We build desktop keyboards and need a push switch to go under each key. It must feel smooth from top to bottom, with no bump or click, and suit our existing plates, boards and keycaps.

1. Volume is 20 million a year. This is a cheap product: cost comes right after a long life.
2. It pushes from above into a 14.0 mm square hole in a 1.5 mm plate, whose top lies 5.0 mm above the circuit board. It must come out again from above with the keyboard closed.
3. Seen from above, with x to the right and y to the rear, the board has a 4.0 mm hole at the switch's centre and 1.5 mm holes for two terminals at (-3.81, 2.54) and (2.54, 5.08). Terminals are soldered or pushed into sockets.
4. Our keycaps fit a 4.0 mm cross. Its left-right arm is 1.3 mm thick and its front-rear arm 1.1 mm, both within 0.04. Its top stands 15.2 ± 0.4 mm above the board.
5. Stroke is 4.0 ± 0.3 mm. The circuit closes at 2.0 ± 0.4 mm, wherever the keycap is pressed.
6. Key force is at least 0.25 N at the start, 0.45 ± 0.10 N at closing and at most 0.70 N at the bottom.
7. The keycap may rock by no more than 2 degrees each way.
8. It survives a 60 N press, and a 20 N pull when a keycap is taken off.
9. It switches up to 12 V and 10 mA, for 50 million presses.
10. Light from a lamp on the board, 5.08 mm in front of centre, must reach the keycap. Some models instead use an LED standing at that place, 2 mm deep, 3 wide and 4 high.
11. Above the plate it stays within 17.5 mm square, so that neighbours can be removed. Mass is at most 2 g.
12. It works indoors, in dry and damp air.

**Design reasoning**

Heights (z) are counted from the tips of the pins. The board's top is at 3.0 and the plate's top at 8.0. x runs to the right and y to the rear.

**1. What the brief fixes**

The cross must end at z 18.2. Between the board and that point fit a 4 mm stroke, a return spring and the contacts. Three loads matter: a 60 N press, a 20 N pull, and the small forces that decide feel and contact. The last are the hardest, because the contacts share the stem's space and must not be felt.

**2. Two housings around a trapped stem**

A single body with the stem snapped in would need flexible hooks on the moving piece, and these would take the 20 N pull with nothing to back them. I split the body at z 8.9 instead. The stem's rails are solid and meet the underside of the cover's roof at z 13.3. They overlap it by about 0.69 mm over a width of 2.28 mm, so the pull gives 20 / (2 × 0.69 × 2.28) = 6.4 MPa.

The rail feet stand at z 8.3 and the floor at 4.3, which makes the 4.0 mm stroke.

**3. The leaf closes the circuit, not the finger**

The stem could push the contacts together. On an 18 degree slope, the 2 mm of travel after closing would then bend the leaf another 0.65 mm and add 0.16 N to the contact force, part of it felt in the key. I turn this round. Two cam legs on the stem hold a preloaded arm back, and pressing lets it come forward onto a fixed leaf. Contact force is then independent of finger force.

- The contacts stand 0.68 mm apart with the stem centred. The slope gives tan 18° = 0.325 mm per mm, so they close at 0.68 / 0.325 = 2.1 mm.
- The arm pushes the stem forward by its 0.075 mm of play, which brings closing to 1.86 mm. With the stem's tilt I estimate 1.8 mm.
- A press on the keycap's rear edge leans the stem back instead, by about 0.075 mm at the cam, and closes at (0.68 + 0.075) / 0.325 = 2.3 mm. With a 15 degree slope, a 0.60 mm gap and rail channels 0.1 mm wider, that edge would close at about 2.7 mm, past the limit of 2.4 mm.
- The slope also more than cancels drag. It pushes the stem down with 0.32 of the arm's force, while greased friction of 0.1 at the cam and at the guides takes about 0.2.

**4. An arm folded to make it soft**

The moving leaf is 0.15 mm phosphor bronze with a 1.5 mm wide arm. A plain arm 6.35 mm long would have a stiffness of 0.54 N/mm. For 0.16 N at the contact it would need 0.53 N at rest, and 0.53 × 6.35 / 0.0056 = 601 MPa. I fold the arm up from a second leg, so that both legs and the fold bend, at about 0.25 N/mm.

- Free, the arm stands 12 degrees further forward, or 1.33 mm at the contact. That gives 0.33 N at rest and (1.33 - 0.68) × 0.25 = 0.16 N when closed.
- Stress at rest is 0.33 × 6.35 / 0.0056 = 374 MPa.

The fixed leaf is 0.3 mm thick and 3.6 mm wide, and yields only about 0.005 mm under 0.16 N. The arm's two followers pass outside its edges.

**5. A long spring for an even force**

The spring is stainless 304 wire of 0.25 mm, 4.0 mm outside, with 10 active coils: 70 000 × 0.25⁴ / (8 × 3.75³ × 10) = 0.065 N/mm. From 14 mm free it is 8.9 mm long at rest, which gives 0.33 N at the start, 0.46 N at 2 mm and 0.59 N at the bottom.

An 11 mm spring with the same force at 2 mm would start at 0.24 N, below the limit. At the bottom 4.9 mm of length remains, and 12 turns with unground ends go solid at 3.25 mm.

**6. Guiding at top and bottom**

The cover's ribs and lands leave the stem 0.075 mm on each side. A pole under the stem runs in a bore that continues down into the centre post, with 0.14 mm on each side at rest. Over the 8.35 mm between them, the rock at rest is (0.075 + 0.14) / 8.35, or 1.5 degrees. Past 1.9 mm of travel the stem drops clear of the rear ribs. Rails and pole then limit the rock toward the rear to (0.08 + 0.12) / 7.55, or 1.5 degrees, and toward a rear corner to an estimated 1.8. This is why the rail channels are only 2.3 mm wide: at 2.4 mm the corner would rock 2.1 degrees. The tube around the bore also centres the spring.

**7. Holding on to the plate**

Four corner tabs rest on the plate. At front and rear, a 0.5 mm wall carries a hook that reaches 0.2 mm under the plate. If this wall spanned only the 5.2 mm bridge, 0.2 mm of give would strain it 12 × 0.5 × 0.2 / 5.2² = 4.4 %. A 10.4 mm well behind it brings that to 1.1 %. A tab above the plate lets a tool squeeze the hook clear, at an estimated 8 N.

**8. Closing the cover**

Two latches, 1.05 mm thick, snap over four catches and overlap them by 0.35 mm. Under the pull, each catch bears 5 / (1.7 × 0.35) = 8.4 MPa. Once mounted, the plate's edge stands only about 0.1 mm outside the latches, so they can't spring off. The catches' undersides slope, which draws the cover down as the nylon swells.

**9. Light**

A hole in the base and a slot in the cover both lie over the lamp's place at y -5.08. The clear cover has an open bay above the slot for the standing LED.

**10. Making, at 20 million a year**

- *Bottom housing:* PA6, injection moulded. It is tough enough for the clips. Two slides form the clips, and the core forms the inside and the catches' ramps.
- *Top housing:* clear polycarbonate, injection moulded in two plates. Tongues of the cavity reach down through the rim to form the latch windows, so no slides are needed.
- *Stem:* acetal, for low friction, injection moulded in two plates. A stepped parting keeps each running face in one piece of steel.
- *Leaves:* phosphor bronze from progressive dies. Contacts are welded on before bending.
- *Spring:* coiled automatically, with closed ends.
- *Bought:* gold-clad nickel silver wire, 0.25 mm, cut to 1.4 mm in the dies. The two wires cross, so they meet at a point in spite of small offsets.

**11. Assembly**

1. Place the bottom housing.
2. Press in the fixed leaf, then the moving leaf with its arm held back. Barbs bite into the floor.
3. Grease the stem's rails, pole, cam slopes and front face, and drop the spring over the tube.
4. Lower the stem. Lead-ins on its cam legs push the arm back.
5. Press on the cover until four catches snap.
6. Test force and switching point.

**12. Check against the brief**

| Need | Verdict |
|---|---|
| 1 Cost | Not costed |
| 2 Plate | Met as moulded: body 13.9 mm. In damp air the latches may reach about 14.0 and fit tightly; to be tested. Release force to be tested |
| 3 Board | Met: post 3.85 mm, pins 0.8 mm wide at the given places. Sockets not shown, see below. Soldering to be tested, since PA6 melts near 220 °C |
| 4 Cross | Top met, at 15.2 mm. Arms 1.3 and 1.1 mm at half height, but the draft uses 0.039 of the 0.04. Moulding can't hold the rest, so the cross needs less draft |
| 5 Stroke | Met: 4.0 mm |
| 5 Closing | Missed with scatter: the estimated 1.8 to 2.3 mm as drawn becomes 1.5 to 2.6, against 1.6 to 2.4. The keycap's rear edge fails first |
| 6 Force | Closing and bottom met by the greased sizes: about 0.44 and 0.59 N. Start not shown: 0.29 N rests on guessed friction, and with none it is 0.33 × 0.68 = 0.22 N. Measure it, or preload the spring more |
| 7 Rock | Not shown for moulded pieces. As drawn, at most 1.7 degrees toward a corner at rest, and an estimated 1.8 toward a rear corner at mid stroke; another 0.026 mm of play would bring it to 2 degrees, so tolerances must be added up. Free running is to be tested in damp air and in dry, when the nylon shrinks and the channels are tightest |
| 8 Press 60 N | To be tested: 22 MPa under the rail feet, but the floor also bends |
| 8 Pull 20 N | To be tested: the plate clips are weakest, at an estimated 25 N in damp nylon |
| 9 Contact and life | To be tested |
| 10 Light | Clear path met, brightness to be tested. The LED fits as drawn, but with only 0.03 mm behind it, so real ones are to be tested |
| 11 Size, mass | Met: 15.2 × 15.6 mm, about 1.5 g |
| 12 Dry and damp air | To be tested |

Open before release:

- Scatter between pieces may move closing by about 0.3 mm, so the line test will reject some switches. Leaves and cam need closer tolerances, or the gap must be set on the line.
- On the way down, the key grows about 0.02 N heavier as the contacts close and the cam comes free. That is a twentieth of its force, but on the way up it grows 0.16 × (0.32 + 0.2) = 0.08 N lighter. The feel is to be tested; if the buyer finds a bump, the arm must press less.
- A press on a keycap's corner can bind if the guides run dry, so grease is essential and must be shown to last 50 million presses.
- The thin leaf's pin would buckle at 5.4 N if flat. A 0.1 mm bead about doubles that, but it still needs a straight push into a socket. The buyer must give the socket's force; near 11 N the pin needs a deeper bead.
- The latches are short for their thickness. Bending between sill and seam strains them 1.5 × 1.05 × 0.35 / 2.37² = 9.8 %, where polycarbonate takes about 4 %. Unless rim and base are shown to give enough, they need less overlap or more length, and then a trial.

design.py (build123d, millimetres) builds the pieces and their assembly, and ends with product, the parts list, where each made piece names the folder of its shop programs. Its other words: bodies: what moves as one, the first standing still; joins: how the copies of a body hold; joints: a tree, each at 0 in the pose drawn; flexible: thin and springy; stops: copies that meet at the end of a range; followers: pushed along until they touch; springs: their two ends; order: each copy with the way it comes from, and how far; show: about six seconds of the product at work; stands: false if it is held, hung or bolted down; mounted: what a wall, door or bench holds; part_of: the larger machine; limbs: a latch, tab or flap that bends as part of its piece; yearly: how many are made in a year; spec: the ratings, loads, sizes and flows of such a product.

FILE: design.py
"""Linear keyboard switch, plate mounted. All heights are measured from the tips of the pins."""
from math import cos, degrees, radians, sin, tan

from build123d import *


DRAFT, CORNER_R = 0.6, 0.3
TIGHT = 0.1  # interference of the leaves between their ribs
LEAD, LEAD_ANGLE = 0.25, 25  # lead-ins that find each other as the cover is closed
STROKE = 4.0

# Heights
BOARD_Z, UNDER_Z, FLOOR_Z = 3.0, 3.35, 4.3
PLATE_Z = BOARD_Z + 5.0  # top of the keyboard plate
HOOK_Z = PLATE_Z - 1.5  # underside of a 1.5 mm plate
SEAM_Z, RIM_Z, CEILING_Z, ROOF_Z = 8.9, 10.3, 13.3, 14.3

# Bottom housing
BODY, BODY_R, BODY_TAPER = 13.9, 0.7, 8  # for the 14 x 14 plate opening
FLANGE, FLANGE_W, FLANGE_R, FLANGE_GAP, EAR_R = 15.6, 15.2, 1.2, 12.2, 0.45
RECESS_W, RECESS_X, RECESS_LOW_X = 11.0, 5.8, 5.7
CATCH_Y, CATCH_W, CATCH_X, CATCH_Z, CATCH_LAND, CATCH_H = 2.35, 1.7, 6.25, 6.65, 0.4, 2.0
CATCH_DRAW = 0.16  # the latches just meet a sloping underside, which draws the cover down as the nylon swells
TUB_W, TUB_FRONT, TUB_REAR = 9.7, -3.15, 5.25  # clear of the stem and its gate mark
WALL_W, WALL_T = 7.0, 0.6  # behind the moving leaf
WELL_W, WELL_Y = 10.4, 3.8  # front and rear alike
LAMP_HOLE, LAMP_HOLE_Y = (8.4, 2.1), -4.95
BRIDGE_W, BRIDGE_T, BRIDGE_LOW_Z, BRIDGE_TOP_Z = 5.2, 0.5, 5.25, 7.25
ARCH_W, ARCH_Y = 5.5, 5.95
TONGUE_W, TAB_Y, TAB_Z, TAB_H, TONGUE_Z = 2.1, 7.7, 8.05, 0.5, 8.75
TONGUE_ROOT_Y, TONGUE_TOP_Y = 6.3, 6.7  # its back: stiff at the root, with room to swing at the top
HOOK_W, HOOK_LAND = 4.0, 0.1
HOOK_Y, HOOK_DROP = 7.2, 0.15  # 0.2 under the plate, on a 30 degree shoulder that takes up its thickness
RELIEF_W, RELIEF_Y, RELIEF_H = 4.7, -2.0, 0.35
FOOT_D, FOOT_X, FOOT_Y = 1.0, 4.75, 5.95
POST_D, POST_Z, POST_TIP_D, POST_LEAD = 3.85, 0.25, 2.7, 0.9  # for the 4 mm board hole
TUBE_D, TUBE_Z, BORE_D, BORE_Z = 3.3, 8.5, 2.05, 1.1
GUIDE_IN, GUIDE_OUT, GUIDE_W, GUIDE_Z = 3.7, 5.0, 3.8, 12.2
CHANNEL_SPAN, CHANNEL_W = 8.7, 2.3  # 0.1 wider, the keycap would rock past 2 degrees at mid stroke
HOLDER_W, HOLDER_T, HOLDER_H = 0.7, 0.6, 2.2  # crush ribs that hold the fixed leaf, clear of the spring arm
KEEPER, KEEPER_X, KEEPER_H, BACKING_X = 1.5, 3.95, 2.9, 1.55  # the keepers spring the moving leaf against its backing ribs
SEAT_LEAD, FUNNEL, SLOT_PLAY = 0.15, 0.25, 0.1  # lead-ins and room for leaves and pins

# Top housing
RIM, RIM_R, RIM_TAPER = 13.9, 1.2, 8
TOWER_FOOT, TOWER_TOP, TOWER_TOP_Y, TOWER_R, EDGE_R = (10.5, 13.7), (9.8, 10.7), 0.55, 0.6, 0.3
BULGE_FOOT, BULGE_SHOULDER, BULGE_TOP, BULGE_Z = (11.7, 5.9), (11.6, 5.8), (10.2, 5.7), 13.8
SPINE_FOOT, SPINE_TOP, SPINE_Z = (13.2, 2.6), (11.4, 2.5), 12.3
LATCH_W, LATCH_Z, LATCH_R, LATCH_KNEE_Z, LATCH_BEVEL = 10.7, 4.6, 0.8, 5.9, 0.25
LATCH_T = 1.05  # polycarbonate fills from 1 mm
LATCH_LEAD = (0.4, 0.8)  # inside its tip
WINDOW_W, WINDOW_X, RIM_NOTCH = 2.0, RIM / 2 - LATCH_T, 0.45
SILL_Z = CATCH_Z - CATCH_DRAW * (CATCH_X - WINDOW_X) / (CATCH_X - RECESS_X)
ROOM_FRONT, ROOM_FOOT, ROOM_TOP = -2.95, (8.2, 8.5), (7.7, 7.5)
POCKET = (10.0, 3.8)  # locates the cover on the guides
OPENING = (7.5, 5.8)
BAY_W, BAY_Y, BAY_Z = 7.9, -3.95, 10.0  # cheeks, wall and sill thick enough to fill
LAMP_Y, LAMP_D = -5.08, 3.1  # takes a 2 x 3 x 4 LED at its standard place, or a 3 mm one in a hollow of the wall
LAMP_SLOT = (6.6, 1.4)  # leaves a 1 mm sill
RIB_X, RIB_W, RIB_OUT = 1.65, 0.6, -4.05
LAND_W, REAR_RIB_W, REAR_RIB_Z, STEM_PLAY = 4.8, 1.1, 11.8, 0.075  # ribs and lands guide the stem on all four sides

# Stem
STEM_W, STEM_D, STEM_R, STEM_Z, STEM_LEAD = 7.1, 5.5, 0.3, 10.85, 0.2
CROSS, CROSS_H, CROSS_X_ARM, CROSS_Y_ARM = 4.0, 3.9, 1.3, 1.1  # standard keycap cross
SKIRT_T, SKIRT_Z = 0.85, 9.4
RAIL_SPAN, RAIL_W, RAIL_T, RAIL_Z, RAIL_TAPER = 8.5, 2.2, 1.45, FLOOR_Z + STROKE, 15
POLE_D, POLE_Z, POLE_LEAD = 1.86, 5.4, 0.35
SEAT_D, SEAT_Z = 4.2, 13.2
CAM_LEAD, CREST_Z, CAM_TOP_Z = 0.7, 10.4, 13.2
CAM_ANGLE = 18  # the leaf's push down this slope offsets its drag; at 15 the stem's play would move the closing point too far

# Spring
SPRING_D, SPRING_WIRE = 4.0, 0.25
SPRING_COILS, SPRING_FREE = 10, 14.0  # the spring alone gives 0.33 N at rest, 0.46 N at make, 0.59 N at the bottom
SPRING_L = SEAT_Z - FLOOR_Z

# Leaves, on the standard pin pattern for 1.5 mm board holes
FIXED_PIN, MOVING_PIN = (-3.81, 2.54), (2.54, 5.08)
PIN_W = 0.8
# The thin leaf's pin is as wide as the other and beaded, as its hard bronze won't fold double
BEAD_W, BEAD_H, BEAD_L, BEAD_Z = 0.35, 0.1, 4.6, 2.95
SHANK_W, SHANK_LEAD, BARB, BARB_Z = 1.0, 0.4, 0.1, 3.9  # the barbs bite into the floor
PIN_EDGE = [(PIN_W / 2, UNDER_Z - SHANK_LEAD), (SHANK_W / 2, UNDER_Z), (SHANK_W / 2 + BARB, BARB_Z),
            (SHANK_W / 2, BARB_Z), (SHANK_W / 2, FLOOR_Z)]
LEAF_TOP_Z = SEAM_Z - 0.1  # the cover's rim keeps a socket from pushing the leaves up
FIXED_T, FIXED_Y, FIXED_W, FIXED_Z = 0.3, 3.12, 3.6, 11.4  # leaves the contacts 0.68 apart at rest
LINK_H, LINK_END, STRUT_W, JOG_X, JOG_ANGLE, JOG_R = 0.8, -4.7, 0.75, -2.15, 40, 0.6
JOG_RUN = (FIXED_Y - FIXED_PIN[1]) / tan(radians(JOG_ANGLE))
LEAF_T, BEND_R, BACK_W = 0.15, 0.3, 9.2
NECK_W, NOTCH_W, NOTCH_Z, FOLD_Z, ARM_Y = 1.5, 2.3, 7.0, 4.5, 4.15
ARM_LEAN, ARM_FREE = 3, 12  # degrees that the arm leans back at rest, and stands further forward when free
YOKE_W, YOKE_S, YOKE_H, PAD_W, PAD_S = 7.4, 4.3, 0.7, 2.4, 7.0  # _S: along the arm from the fold
FINGER_W, KINK_S, FINGER_ANGLE, FINGER_RISE, FINGER_TAIL = 1.2, 5.2, 40, 1.5, 1.0
CONTACT_D, CONTACT_L, SET_DOWN = 0.25, 1.4, 0.02  # crossed wires, welded on


def on_arm(s, out=0):
    """y and z of a point s along the arm and out in front of it."""
    a = radians(ARM_LEAN)
    return ARM_Y + s * sin(a) - out * cos(a), FOLD_Z + s * cos(a) + out * sin(a)


# Followers and contacts
FOLD_R, KNEE_R = BEND_R + LEAF_T / 2, BEND_R + LEAF_T
KNEE_S, KNEE_OUT = KINK_S + FINGER_RISE * cos(radians(FINGER_ANGLE)), FINGER_RISE * sin(radians(FINGER_ANGLE))
KNEE_Y, KNEE_Z = on_arm(KNEE_S, KNEE_OUT - FOLD_R / cos(radians(FINGER_ANGLE)))
ROOT_Y, ROOT_Z = on_arm(FOLD_R)
MOVING_CONTACT_Y, CONTACT_Z = on_arm(KNEE_S, (LEAF_T + CONTACT_D) / 2 - SET_DOWN)
FIXED_CONTACT_Y = FIXED_Y + (FIXED_T + CONTACT_D) / 2 - SET_DOWN
LIFT = MOVING_CONTACT_Y - FIXED_CONTACT_Y - CONTACT_D
SWING = degrees(LIFT / (CONTACT_Z - ROOT_Z))

FROM_X, FROM_Y = (Align.MIN, Align.CENTER), (Align.CENTER, Align.MIN)
TO_Y = (Align.CENTER, Align.MAX)


def level(z):
    return Plane.XY.offset(z)


def lean(height):
    """What a drafted face gains over a height."""
    return height * tan(radians(DRAFT))


def flank(z):
    """From the middle to the outside of the body."""
    return BODY / 2 - max(HOOK_Z - z, 0) * tan(radians(BODY_TAPER))


def on_cam(z):
    """y and z of a point on the straight cam, which touches the followers at rest."""
    a = radians(CAM_ANGLE)
    return KNEE_Y - KNEE_R / cos(a) + (KNEE_Z - z) * tan(a), z


def base_wells():
    """A well behind each plate clip leaves it a thin wall that springs from corner to corner."""
    with BuildPart() as wells:
        for z in (FLOOR_Z, HOOK_Z, SEAM_Z):
            draft = lean(SEAM_Z - z)
            with BuildSketch(level(z)), Locations((0, WELL_Y + draft)):
                RectangleRounded(WELL_W - 2 * draft, flank(z) - BRIDGE_T - WELL_Y - 2 * draft, CORNER_R, align=FROM_Y)
        loft(ruled=True)
        mirror(about=Plane.XZ)
    return wells.part


def make_bottom_housing():
    with BuildPart() as base:
        # Body and flange
        with BuildSketch(level(HOOK_Z)) as waist:
            RectangleRounded(BODY, BODY, BODY_R)
        extrude(amount=PLATE_Z - HOOK_Z)
        extrude(waist.sketch, amount=UNDER_Z - HOOK_Z, taper=BODY_TAPER)
        with BuildSketch(level(PLATE_Z)) as flange:
            RectangleRounded(FLANGE_W, FLANGE, FLANGE_R)
            Rectangle(BRIDGE_W, FLANGE, mode=Mode.SUBTRACT)
            Rectangle(FLANGE, FLANGE_GAP, mode=Mode.SUBTRACT)
            fillet(flange.vertices().group_by(lambda v: round(abs(v.Y), 3))[0], EAR_R)
            Rectangle(BODY, BODY)
        extrude(amount=SEAM_Z - PLATE_Z)

        # Side recesses for the latches, with two ramped catches each
        for side in (-1, 1):
            for z, x in ((UNDER_Z, RECESS_LOW_X), (HOOK_Z, RECESS_X), (SEAM_Z, RECESS_X)):
                with BuildSketch(level(z)), Locations((side * (x + FLANGE / 2), 0)):
                    Rectangle(FLANGE, RECESS_W + 2 * lean(SEAM_Z - z))
            loft(ruled=True, mode=Mode.SUBTRACT)
        with BuildSketch(Plane.XZ.offset(CATCH_Y), Plane.XZ.offset(-CATCH_Y)):
            Polygon((RECESS_X, CATCH_Z - CATCH_DRAW), (CATCH_X, CATCH_Z), (CATCH_X, CATCH_Z + CATCH_LAND),
                    (RECESS_X, CATCH_Z + CATCH_H), align=None)
            mirror(about=Plane.YZ)
        extrude(amount=CATCH_W / 2, both=True)

        # Tub, wells, and the lamp's hole and relief under the floor
        with BuildSketch(level(FLOOR_Z)), Locations((0, TUB_FRONT)):
            RectangleRounded(TUB_W, TUB_REAR - TUB_FRONT, CORNER_R, align=FROM_Y)
        extrude(amount=SEAM_Z - FLOOR_Z, taper=-DRAFT, mode=Mode.SUBTRACT)
        add(base_wells(), mode=Mode.SUBTRACT)
        with BuildSketch(level(UNDER_Z)), Locations((0, LAMP_HOLE_Y)):
            RectangleRounded(*LAMP_HOLE, CORNER_R)
        extrude(amount=FLOOR_Z - UNDER_Z, mode=Mode.SUBTRACT)
        with BuildSketch(level(UNDER_Z)), Locations((0, RELIEF_Y)):
            Rectangle(RELIEF_W, RELIEF_Y + BODY / 2, align=TO_Y)
        extrude(amount=RELIEF_H, mode=Mode.SUBTRACT)

        # Plate clips: a bridge over an arch carries hook and tongue; 8 N on the tab draws the hook clear of the plate
        with BuildSketch(level(UNDER_Z)), PolarLocations(ARCH_Y, 2, start_angle=90):
            Rectangle(FLANGE, ARCH_W, align=FROM_X)
        extrude(amount=BRIDGE_LOW_Z - UNDER_Z, mode=Mode.SUBTRACT)
        with BuildSketch(level(BRIDGE_TOP_Z)), PolarLocations(ARCH_Y, 2, start_angle=90):
            Rectangle(FLANGE, BRIDGE_W, align=FROM_X)
        extrude(amount=SEAM_Z - BRIDGE_TOP_Z, mode=Mode.SUBTRACT)
        with BuildPart():
            toe = flank(BRIDGE_LOW_Z)
            with BuildSketch(Plane.YZ):
                Polygon((toe - BRIDGE_T, BRIDGE_LOW_Z), (toe, BRIDGE_LOW_Z), (BODY / 2, HOOK_Z), (BODY / 2, TAB_Z), (TAB_Y, TAB_Z),
                        (TAB_Y, TAB_Z + TAB_H), (TONGUE_TOP_Y, TONGUE_Z), (TONGUE_ROOT_Y, BRIDGE_TOP_Z), align=None)
            extrude(amount=TONGUE_W / 2, both=True)
            # The hook stands furthest out under the tongue, where the bridge gives most
            heel = HOOK_Z + HOOK_DROP * (BODY / 2 - toe) / (HOOK_Y - BODY / 2)
            for y, width, low, high in ((toe, HOOK_W, BRIDGE_LOW_Z, heel),
                                        (HOOK_Y, TONGUE_W, HOOK_Z - HOOK_DROP - HOOK_LAND, HOOK_Z - HOOK_DROP)):
                with BuildSketch(Plane.XZ.offset(-y)), Locations((0, low)):
                    Rectangle(width, high - low, align=FROM_Y)
            loft(ruled=True)
            mirror(about=Plane.XZ)

        # Guide channels with flared mouths
        with BuildSketch(level(FLOOR_Z)):
            Rectangle(2 * GUIDE_OUT, GUIDE_W)
            Rectangle(2 * GUIDE_IN, GUIDE_W, mode=Mode.SUBTRACT)
            Rectangle(CHANNEL_SPAN, CHANNEL_W, mode=Mode.SUBTRACT)
        extrude(amount=GUIDE_Z - FLOOR_Z, taper=DRAFT)
        with BuildSketch(level(GUIDE_Z)):
            Rectangle(CHANNEL_SPAN + 2 * LEAD, CHANNEL_W + 2 * LEAD)
        extrude(amount=-3 * LEAD, taper=LEAD_ANGLE, mode=Mode.SUBTRACT)

        # Post, spring tube and the blind bore for the pole; feet
        with BuildSketch(Plane.XZ):
            Polygon((0, POST_Z), (POST_TIP_D / 2, POST_Z), (POST_D / 2, POST_Z + POST_LEAD), (POST_D / 2, FLOOR_Z),
                    (TUBE_D / 2, FLOOR_Z), (TUBE_D / 2 - lean(TUBE_Z - FLOOR_Z), TUBE_Z), (0, TUBE_Z), align=None)
        revolve(axis=Axis.Z)
        chamfer(base.edges(Select.LAST).group_by(Axis.Z)[-1], LEAD)
        with BuildSketch(level(BORE_Z)):
            Circle(BORE_D / 2)
        extrude(amount=TUBE_Z - BORE_Z, taper=-DRAFT, mode=Mode.SUBTRACT)
        with BuildSketch(level(BOARD_Z)), GridLocations(2 * FOOT_X, 2 * FOOT_Y, 2, 2):
            Circle(FOOT_D / 2)
        extrude(amount=UNDER_Z - BOARD_Z)

        # Funnelled holes take the pins; the rear wall leads the moving leaf down into its hole
        for (x, y), thickness in ((FIXED_PIN, FIXED_T), ((MOVING_PIN[0], MOVING_PIN[1] - BEAD_H / 2), LEAF_T + BEAD_H)):
            for z, flare in ((UNDER_Z, 0), (FLOOR_Z, 2 * FUNNEL)):
                with BuildSketch(level(z)), Locations((x, y)):
                    Rectangle(SHANK_W, thickness + SLOT_PLAY + flare)
            loft(mode=Mode.SUBTRACT)
        with BuildPart() as wall:
            with BuildSketch(level(UNDER_Z)), Locations((0, TUB_REAR)):
                Rectangle(WALL_W, WALL_T, align=FROM_Y)
            extrude(amount=SEAM_Z - UNDER_Z, taper=DRAFT)
            chamfer(wall.edges().group_by(Axis.Z)[-1].sort_by(Axis.Y)[0], SEAT_LEAD)

        # Staggered ribs clamp the leaves; the spring arm swings between the two behind the fixed leaf
        with BuildPart() as seats:
            with BuildSketch(level(FLOOR_Z)):
                with Locations(((FIXED_W - HOLDER_W) / 2, FIXED_Y + (FIXED_T - TIGHT) / 2)):
                    Rectangle(HOLDER_W, HOLDER_T, align=FROM_Y)
                mirror(about=Plane.YZ)
                with Locations((0, FIXED_Y - (FIXED_T - TIGHT) / 2)):
                    Rectangle(2 * HOLDER_W, HOLDER_T, align=TO_Y)
            extrude(amount=HOLDER_H)
            chamfer(seats.edges().group_by(Axis.Z)[-1], SEAT_LEAD)
        with BuildPart() as seats:
            with BuildSketch(level(FLOOR_Z)):
                with Locations((KEEPER_X, MOVING_PIN[1] - LEAF_T / 2 + TIGHT)):
                    Rectangle(WELL_W / 2 + SEAT_LEAD - KEEPER_X, KEEPER, align=(Align.MIN, Align.MAX))
                with Locations((BACKING_X, MOVING_PIN[1] + LEAF_T / 2)):
                    Rectangle(HOLDER_W, HOLDER_T, align=FROM_Y)
                mirror(about=Plane.YZ)
            extrude(amount=KEEPER_H)
            chamfer(seats.edges().group_by(Axis.Z)[-1], SEAT_LEAD)
    return base.part


def latch_windows():
    """Four windows, open upward through the rim."""
    with BuildPart() as windows:
        with BuildSketch(level(SILL_Z)), GridLocations(2 * WINDOW_X + WINDOW_W, 2 * CATCH_Y, 2, 2):
            Rectangle(WINDOW_W, WINDOW_W)
        extrude(amount=RIM_Z - SILL_Z, taper=-DRAFT)
        with BuildSketch(level(SEAM_Z)), GridLocations(2 * WINDOW_X + WINDOW_W, 2 * (CATCH_Y + RIM_NOTCH), 2, 2):
            Rectangle(WINDOW_W + 2 * lean(SEAM_Z - SILL_Z), WINDOW_W)
        extrude(amount=RIM_Z - SEAM_Z, taper=-DRAFT)
    return windows.part


def cover_room():
    """The inside of the cover: room for stem and leaves, stem opening, guide ribs, pockets for the guides."""
    with BuildPart() as room:
        for z, size in ((SEAM_Z, ROOM_FOOT), (CEILING_Z, ROOM_TOP)):
            with BuildSketch(level(z)), Locations((0, ROOM_FRONT + lean(z - SEAM_Z))):
                RectangleRounded(*size, CORNER_R, align=FROM_Y)
        loft()
        with BuildSketch(level(CEILING_Z)):
            RectangleRounded(*OPENING, STEM_R)
        extrude(amount=ROOF_Z - CEILING_Z)

        # Side lands and front ribs run the whole height; the rear ribs end above the leaves
        with BuildSketch(level(SEAM_Z)):
            Rectangle(RIM, LAND_W)
            with GridLocations(2 * RIB_X, 0, 2, 1):
                Rectangle(RIB_W, RIM, align=TO_Y)
        extrude(amount=ROOF_Z - SEAM_Z, mode=Mode.SUBTRACT)
        with BuildSketch(Plane.YZ.offset(-RIB_X), Plane.YZ.offset(RIB_X)):
            Polygon((STEM_D / 2, ROOF_Z), (STEM_D / 2, REAR_RIB_Z + 2 * LEAD), (STEM_D / 2 + 2 * LEAD, REAR_RIB_Z),
                    (RIM / 2, REAR_RIB_Z), (RIM / 2, ROOF_Z), align=None)
        extrude(amount=REAR_RIB_W / 2, both=True, mode=Mode.SUBTRACT)
        for z, flare in ((SEAM_Z, LEAD), (SEAM_Z + 3 * LEAD, 0), (ROOF_Z, 0)):
            grow = 2 * (STEM_PLAY + lean(STEM_Z - z) + flare)
            with BuildSketch(level(z)):
                Rectangle(STEM_W + grow, STEM_D + grow)
        loft(ruled=True)

        with BuildSketch(level(SEAM_Z)):
            Rectangle(*POCKET)
        extrude(amount=CEILING_Z - SEAM_Z, taper=DRAFT)
        with BuildSketch(level(SEAM_Z)):
            Rectangle(POCKET[0] + 2 * LEAD, POCKET[1] + 2 * LEAD)
        extrude(amount=3 * LEAD, taper=LEAD_ANGLE)
    return room.part

def make_top_housing():
    with BuildPart() as cover:
        # Tapered tower on a low rim
        for z, y, size in ((SEAM_Z, 0, TOWER_FOOT), (ROOF_Z, TOWER_TOP_Y, TOWER_TOP)):
            with BuildSketch(level(z)), Locations((0, y)):
                RectangleRounded(*size, TOWER_R)
        loft()
        fillet(cover.edges().group_by(Axis.Z)[-1], EDGE_R)
        with BuildPart() as rim:
            with BuildSketch(level(SEAM_Z)):
                RectangleRounded(RIM, RIM, RIM_R)
            extrude(amount=RIM_Z - SEAM_Z, taper=RIM_TAPER)
            fillet(rim.edges().group_by(Axis.Z)[-1], EDGE_R / 2)

        # Bulges over the guides, and the spines that run down into the latches
        for z, size in ((SEAM_Z, BULGE_FOOT), (BULGE_Z, BULGE_SHOULDER), (ROOF_Z, BULGE_TOP)):
            with BuildSketch(level(z)):
                Rectangle(*size)
        loft(ruled=True)
        for z, size in ((RIM_Z, SPINE_FOOT), (SPINE_Z, SPINE_TOP)):
            with BuildSketch(level(z)):
                Rectangle(*size)
        loft()

        # Latches with two windows each
        with BuildPart():
            outer, drop = RIM / 2, SEAM_Z - LATCH_Z
            with BuildSketch(Plane.XZ):
                Polygon((WINDOW_X, SEAM_Z), (WINDOW_X + lean(drop), LATCH_Z + LATCH_LEAD[1]),
                        (WINDOW_X + LATCH_LEAD[0], LATCH_Z), (outer - LATCH_BEVEL, LATCH_Z),
                        (outer - lean(SEAM_Z - LATCH_KNEE_Z), LATCH_KNEE_Z), (outer, SEAM_Z), align=None)
                mirror(about=Plane.YZ)
            extrude(amount=LATCH_W / 2, both=True)
            with BuildSketch(Plane.YZ) as outline:
                with Locations((0, SEAM_Z)):
                    Trapezoid(LATCH_W, drop, 90 - DRAFT, rotation=180, align=FROM_Y)
                fillet(outline.vertices().group_by(Axis.Y)[0], LATCH_R)
            extrude(amount=RIM, both=True, mode=Mode.INTERSECT)
        add(latch_windows(), mode=Mode.SUBTRACT)
        add(cover_room(), mode=Mode.SUBTRACT)

        # Lamp bay with its slot, and two ribs on its wall
        with BuildSketch(level(BAY_Z)):
            with Locations((0, BAY_Y)):
                RectangleRounded(BAY_W, BAY_W, CORNER_R, align=TO_Y)
            with Locations((0, LAMP_Y)):
                Circle(LAMP_D / 2)
        extrude(amount=ROOF_Z - BAY_Z, taper=-DRAFT, mode=Mode.SUBTRACT)
        with BuildSketch(level(SEAM_Z)), Locations((0, LAMP_Y)):
            RectangleRounded(*LAMP_SLOT, EDGE_R)
        extrude(amount=BAY_Z - SEAM_Z, mode=Mode.SUBTRACT)
        with BuildSketch(level(BAY_Z)), Locations((-RIB_X, RIB_OUT), (RIB_X, RIB_OUT)):
            Rectangle(RIB_W, 2 * (BAY_Y - RIB_OUT), align=FROM_Y)
        extrude(amount=ROOF_Z - BAY_Z, taper=DRAFT)
    return cover.part


def make_stem():
    with BuildPart() as stem:
        # Block, with a lead-in that finds the cover's opening on the way up
        with BuildSketch(level(STEM_Z)):
            RectangleRounded(STEM_W, STEM_D, STEM_R)
        extrude(amount=ROOF_Z - STEM_Z, taper=DRAFT)
        chamfer(stem.edges().group_by(Axis.Z)[-1], STEM_LEAD)

        # Keycap cross, at its nominal size half way up, with a lead-in
        top, slim = ROOF_Z + CROSS_H, lean(CROSS_H - STEM_LEAD)
        for z, grow in ((ROOF_Z, slim), (top - STEM_LEAD, -slim), (top, -2 * STEM_LEAD)):
            with BuildSketch(level(z)):
                RectangleRounded(CROSS + grow, CROSS_X_ARM + grow, STEM_R + grow / 2)
                RectangleRounded(CROSS_Y_ARM + grow, CROSS + grow, STEM_R + grow / 2)
        loft(ruled=True)

        # Side skirts; the rails widen upward like their channels, and have tapered feet
        with BuildSketch(level(SKIRT_Z)):
            RectangleRounded(STEM_W, STEM_D, STEM_R)
            Rectangle(STEM_W - 2 * SKIRT_T, STEM_D, mode=Mode.SUBTRACT)
        extrude(amount=STEM_Z - SKIRT_Z)
        with BuildSketch(level(SKIRT_Z)) as rails, GridLocations(RAIL_SPAN - RAIL_T, 0, 2, 1):
            Rectangle(RAIL_T, RAIL_W)
        extrude(amount=CEILING_Z - SKIRT_Z, taper=-DRAFT)
        extrude(rails.sketch, amount=RAIL_Z - SKIRT_Z, taper=RAIL_TAPER)

        # Cam legs: a lead-in up to the crest, then one straight slope
        with BuildSketch(Plane.YZ.offset((STEM_W - SKIRT_T) / 2), Plane.YZ.offset((SKIRT_T - STEM_W) / 2)):
            root, crest = STEM_D / 2 - STEM_R, on_cam(CREST_Z)
            Polygon((root, SKIRT_Z), (crest[0] - CAM_LEAD, SKIRT_Z), crest, on_cam(CAM_TOP_Z), (root, CAM_TOP_Z), align=None)
        extrude(amount=SKIRT_T / 2, both=True)

        # Spring seat with a flared mouth, and pole
        with BuildSketch(level(SEAT_Z)):
            Circle(SEAT_D / 2)
        extrude(amount=STEM_Z - SEAT_Z, taper=-DRAFT, mode=Mode.SUBTRACT)
        with BuildSketch(level(STEM_Z)):
            Circle(SEAT_D / 2 + LEAD)
        extrude(amount=3 * LEAD, taper=LEAD_ANGLE, mode=Mode.SUBTRACT)
        with BuildSketch(level(POLE_Z)):
            Circle(POLE_D / 2)
        extrude(amount=SEAT_Z - POLE_Z, taper=-DRAFT)
        chamfer(stem.edges().group_by(Axis.Z)[0], POLE_LEAD)
    return stem.part


def make_spring():
    with BuildPart() as spring:
        with BuildSketch():
            Circle(SPRING_D / 2)
            Circle(SPRING_D / 2 - SPRING_WIRE, mode=Mode.SUBTRACT)
        extrude(amount=SPRING_L)
    return spring.part


def pin_outline(x):
    """Solder pin with its barbed shank, in x and z."""
    with BuildSketch() as pin:
        with Locations((x, FLOOR_Z / 2)):
            SlotOverall(FLOOR_Z, PIN_W, rotation=90)
        Polygon(*[(x + u, z) for u, z in PIN_EDGE], *[(x - u, z) for u, z in reversed(PIN_EDGE)], align=None)
    return pin.sketch


def make_fixed_leaf():
    with BuildPart() as leaf:
        with BuildSketch(Plane.XZ.offset(-FIXED_Y)) as blade:
            with Locations((0, FLOOR_Z)):
                Rectangle(FIXED_W, FIXED_Z - FLOOR_Z, align=FROM_Y)
            fillet(blade.vertices().group_by(Axis.Y)[-1], CORNER_R)
        extrude(amount=FIXED_T / 2, both=True)
        # A joggled link passes under the stem's cam leg to the pin
        with BuildSketch(level(FLOOR_Z)):
            with BuildLine():
                FilletPolyline((0, FIXED_Y), (JOG_X, FIXED_Y), (JOG_X - JOG_RUN, FIXED_PIN[1]), (LINK_END, FIXED_PIN[1]),
                               radius=JOG_R + FIXED_T / 2)
            trace(line_width=FIXED_T)
        extrude(amount=LINK_H, dir=(0, 0, 1))
        # Pin, and the strut that rises from it to the cover
        with BuildSketch(Plane.XZ.offset(-FIXED_PIN[1])):
            add(pin_outline(FIXED_PIN[0]))
            with Locations((LINK_END + STRUT_W / 2, FLOOR_Z)):
                Rectangle(STRUT_W, LEAF_TOP_Z - FLOOR_Z, align=FROM_Y)
        extrude(amount=FIXED_T / 2, both=True)
    return leaf.part


def make_moving_leaf():
    back_y = MOVING_PIN[1]
    with BuildPart() as leaf:
        # Back plate with the pin
        with BuildSketch(Plane.XZ.offset(-back_y)) as back:
            with Locations((0, FLOOR_Z)):
                Rectangle(BACK_W, LEAF_TOP_Z - FLOOR_Z, align=FROM_Y)
                fillet(back.vertices(), CORNER_R)
                Rectangle(NOTCH_W, NOTCH_Z - FLOOR_Z, align=FROM_Y, mode=Mode.SUBTRACT)
            add(pin_outline(MOVING_PIN[0]))
        extrude(amount=LEAF_T / 2, both=True)
        # A bead stiffens the pin and runs up through the floor into the plate
        for top, mode in ((back_y - LEAF_T / 2 - BEAD_H, Mode.ADD), (back_y + LEAF_T / 2 - BEAD_H, Mode.SUBTRACT)):
            for depth in (0, BEAD_H):
                with BuildSketch(Plane.XZ.offset(-top - depth)), Locations((MOVING_PIN[0], BEAD_Z)):
                    SlotOverall(BEAD_L + 2 * depth, BEAD_W + 2 * depth, rotation=90)
            loft(ruled=True, mode=mode)
        # Folded spring arm: both of its legs flex
        with BuildSketch(Plane.YZ):
            with BuildLine():
                FilletPolyline((back_y, NOTCH_Z), (back_y, FOLD_Z), on_arm(0), on_arm(YOKE_S), radius=FOLD_R)
            trace(line_width=LEAF_T)
        extrude(amount=NECK_W / 2, both=True)
        # Yoke with the contact pad between two followers
        with BuildSketch(Plane(Location((0, *on_arm(YOKE_S)), (90 - ARM_LEAN, 0, 0)))) as yoke:
            Rectangle(YOKE_W, YOKE_H, align=FROM_Y)
            Rectangle(PAD_W, PAD_S - YOKE_S, align=FROM_Y)
            fillet(yoke.vertices().group_by(Axis.Y)[0], CORNER_R)
        extrude(amount=LEAF_T / 2, both=True)
        with BuildSketch(Plane.YZ.offset((YOKE_W - FINGER_W) / 2), Plane.YZ.offset((FINGER_W - YOKE_W) / 2)):
            tip = on_arm(KNEE_S + FINGER_TAIL * cos(radians(FINGER_ANGLE)), KNEE_OUT - FINGER_TAIL * sin(radians(FINGER_ANGLE)))
            with BuildLine():
                FilletPolyline(on_arm(YOKE_S + YOKE_H), on_arm(KINK_S), on_arm(KNEE_S, KNEE_OUT), tip, radius=FOLD_R)
            trace(line_width=LEAF_T)
        extrude(amount=FINGER_W / 2, both=True)
    return leaf.part


def make_contact():
    with BuildPart() as contact:
        Cylinder(CONTACT_D / 2, CONTACT_L)
    return contact.part


if __name__ == "__main__":
    contact = make_contact()
    assembly = Compound(children=[
        Location() * make_bottom_housing(),  # Bottom housing-1
        Location() * make_top_housing(),  # Top housing-1
        Location() * make_stem(),  # Stem-1
        Location((0, 0, FLOOR_Z)) * make_spring(),  # Spring-1
        Location() * make_fixed_leaf(),  # Fixed leaf-1
        Location() * make_moving_leaf(),  # Moving leaf-1
        Location((0, FIXED_CONTACT_Y, CONTACT_Z), (0, 90, 0)) * contact,  # Contact-1
        Location((0, MOVING_CONTACT_Y, CONTACT_Z), (-ARM_LEAN, 0, 0)) * contact,  # Contact-2
    ])

product = {
    "name": "Linear keyboard switch",
    "yearly": 20_000_000,
    "pieces": {
        "Bottom housing": {"folder": "bottom_housing", "material": "PA6", "finish": "#eef0e4 plastic"},
        "Top housing": {"folder": "top_housing", "material": "PC", "finish": "clear"},
        "Stem": {"folder": "stem", "material": "acetal (POM)", "finish": "#f6f4f6 plastic"},
        "Spring": {"folder": "spring", "material": "stainless steel 304", "finish": "stainless steel"},
        "Fixed leaf": {"folder": "fixed_leaf", "material": "phosphor bronze", "finish": "phosphor bronze"},
        "Moving leaf": {"folder": "moving_leaf", "material": "phosphor bronze", "finish": "phosphor bronze", "flexible": True},
        "Contact": {"bought": f"gold-clad contact wire {CONTACT_D} on the reel, cut to {CONTACT_L} in the die", "material": "nickel silver", "finish": "gold"},
    },
    "bodies": {"housing": ["Bottom housing-1"], "stem": ["Stem-1"]},
    "joins": [
        # Barbed and clamped between ribs, and kept down by the cover
        ["Fixed leaf-1", "Bottom housing-1", "press"],
        ["Moving leaf-1", "Bottom housing-1", "press"],
        # Fed from the reel and resistance welded to the strip in each leaf's die, before it is bent and cut off
        ["Contact-1", "Fixed leaf-1", "weld"],
        ["Contact-2", "Moving leaf-1", "weld"],
        ["Top housing-1", "Bottom housing-1", "snap"],
    ],
    "joints": [{"name": "press", "type": "slide", "on": "housing", "moves": "stem",
                "at": [0, 0, ROOF_Z], "axis": [0, 0, -1], "range": [0, STROKE]}],
    # The arm bends along both its legs and presses the contacts with 0.16 N
    "limbs": [{"name": "arm", "of": "Moving leaf-1", "with": ["Contact-2"],
               "box": [[-YOKE_W, 0, ROOT_Z], [YOKE_W, MOVING_PIN[1] - FOLD_R, CEILING_Z]],
               "at": [0, ROOT_Y, ROOT_Z], "axis": [1, 0, 0], "range": [0, SWING]}],
    # The stem runs centred here and closes the contacts at 2.1; pushed forward by the arm it closes them at 1.8
    "followers": [{"joint": "arm", "between": ["arm", "Stem-1"], "toward": 1}],
    "stops": [
        {"joint": "press", "at": 0, "between": ["Stem-1", "Top housing-1"]},
        {"joint": "press", "at": STROKE, "between": ["Stem-1", "Bottom housing-1"]},
        {"joint": "arm", "at": SWING, "between": ["Contact-2", "Contact-1"]},
    ],
    "springs": [{"copy": "Spring-1", "from": ["housing", [0, 0, FLOOR_Z]], "to": ["stem", [0, 0, SEAT_Z]]}],
    "order": [
        {"put": ["Bottom housing-1"]},
        # Each leaf comes from its die with the contact on it
        {"group": "fixed", "steps": [{"put": ["Fixed leaf-1"]}, {"put": ["Contact-1"], "from": [0, 1, 0], "travel": 3}]},
        {"put": ["@fixed"], "from": [0, 0, 1], "travel": 14},
        {"group": "moving", "steps": [{"put": ["Moving leaf-1"]}, {"put": ["Contact-2"], "from": [0, -1, 0], "travel": 3}]},
        {"put": ["@moving"], "from": [0, 0, 1], "travel": 14},  # the gripper holds the arm back, clear of the fixed contact
        # The rails get a film of grease, and the stem stands on the free spring until the cover presses it down
        {"put": ["Spring-1"], "from": [0, 0, 1], "travel": 10},
        {"put": ["Stem-1"], "from": [0, 0, 1], "travel": 10},
        {"put": ["Top housing-1"], "from": [0, 0, 1], "travel": 15},
    ],
    "show": [
        {"move": {"press": STROKE}, "seconds": 2},
        {"move": {"press": 0}, "seconds": 1.5},
        {"move": {"press": STROKE}, "seconds": 1.2},
        {"move": {"press": 0}, "seconds": 1.2},
    ],
    "spec": {
        "size": [FLANGE_W, FLANGE, ROOF_Z + CROSS_H], "grams": 1.5,
        "volts": 12, "watts": 0.12,  # the load that it switches, 10 mA; it uses no power itself
        "loads": [{"joint": "press", "newtons": 60},  # a finger's full force
                  {"on": "Stem-1", "newtons": 20, "way": [0, 0, 1], "at": [0, 0, ROOF_Z + CROSS_H]}],  # pulling off a keycap
    },
    "stands": False,
    "mounted": ["Bottom housing-1"],
    "part_of": "keyboard",
}
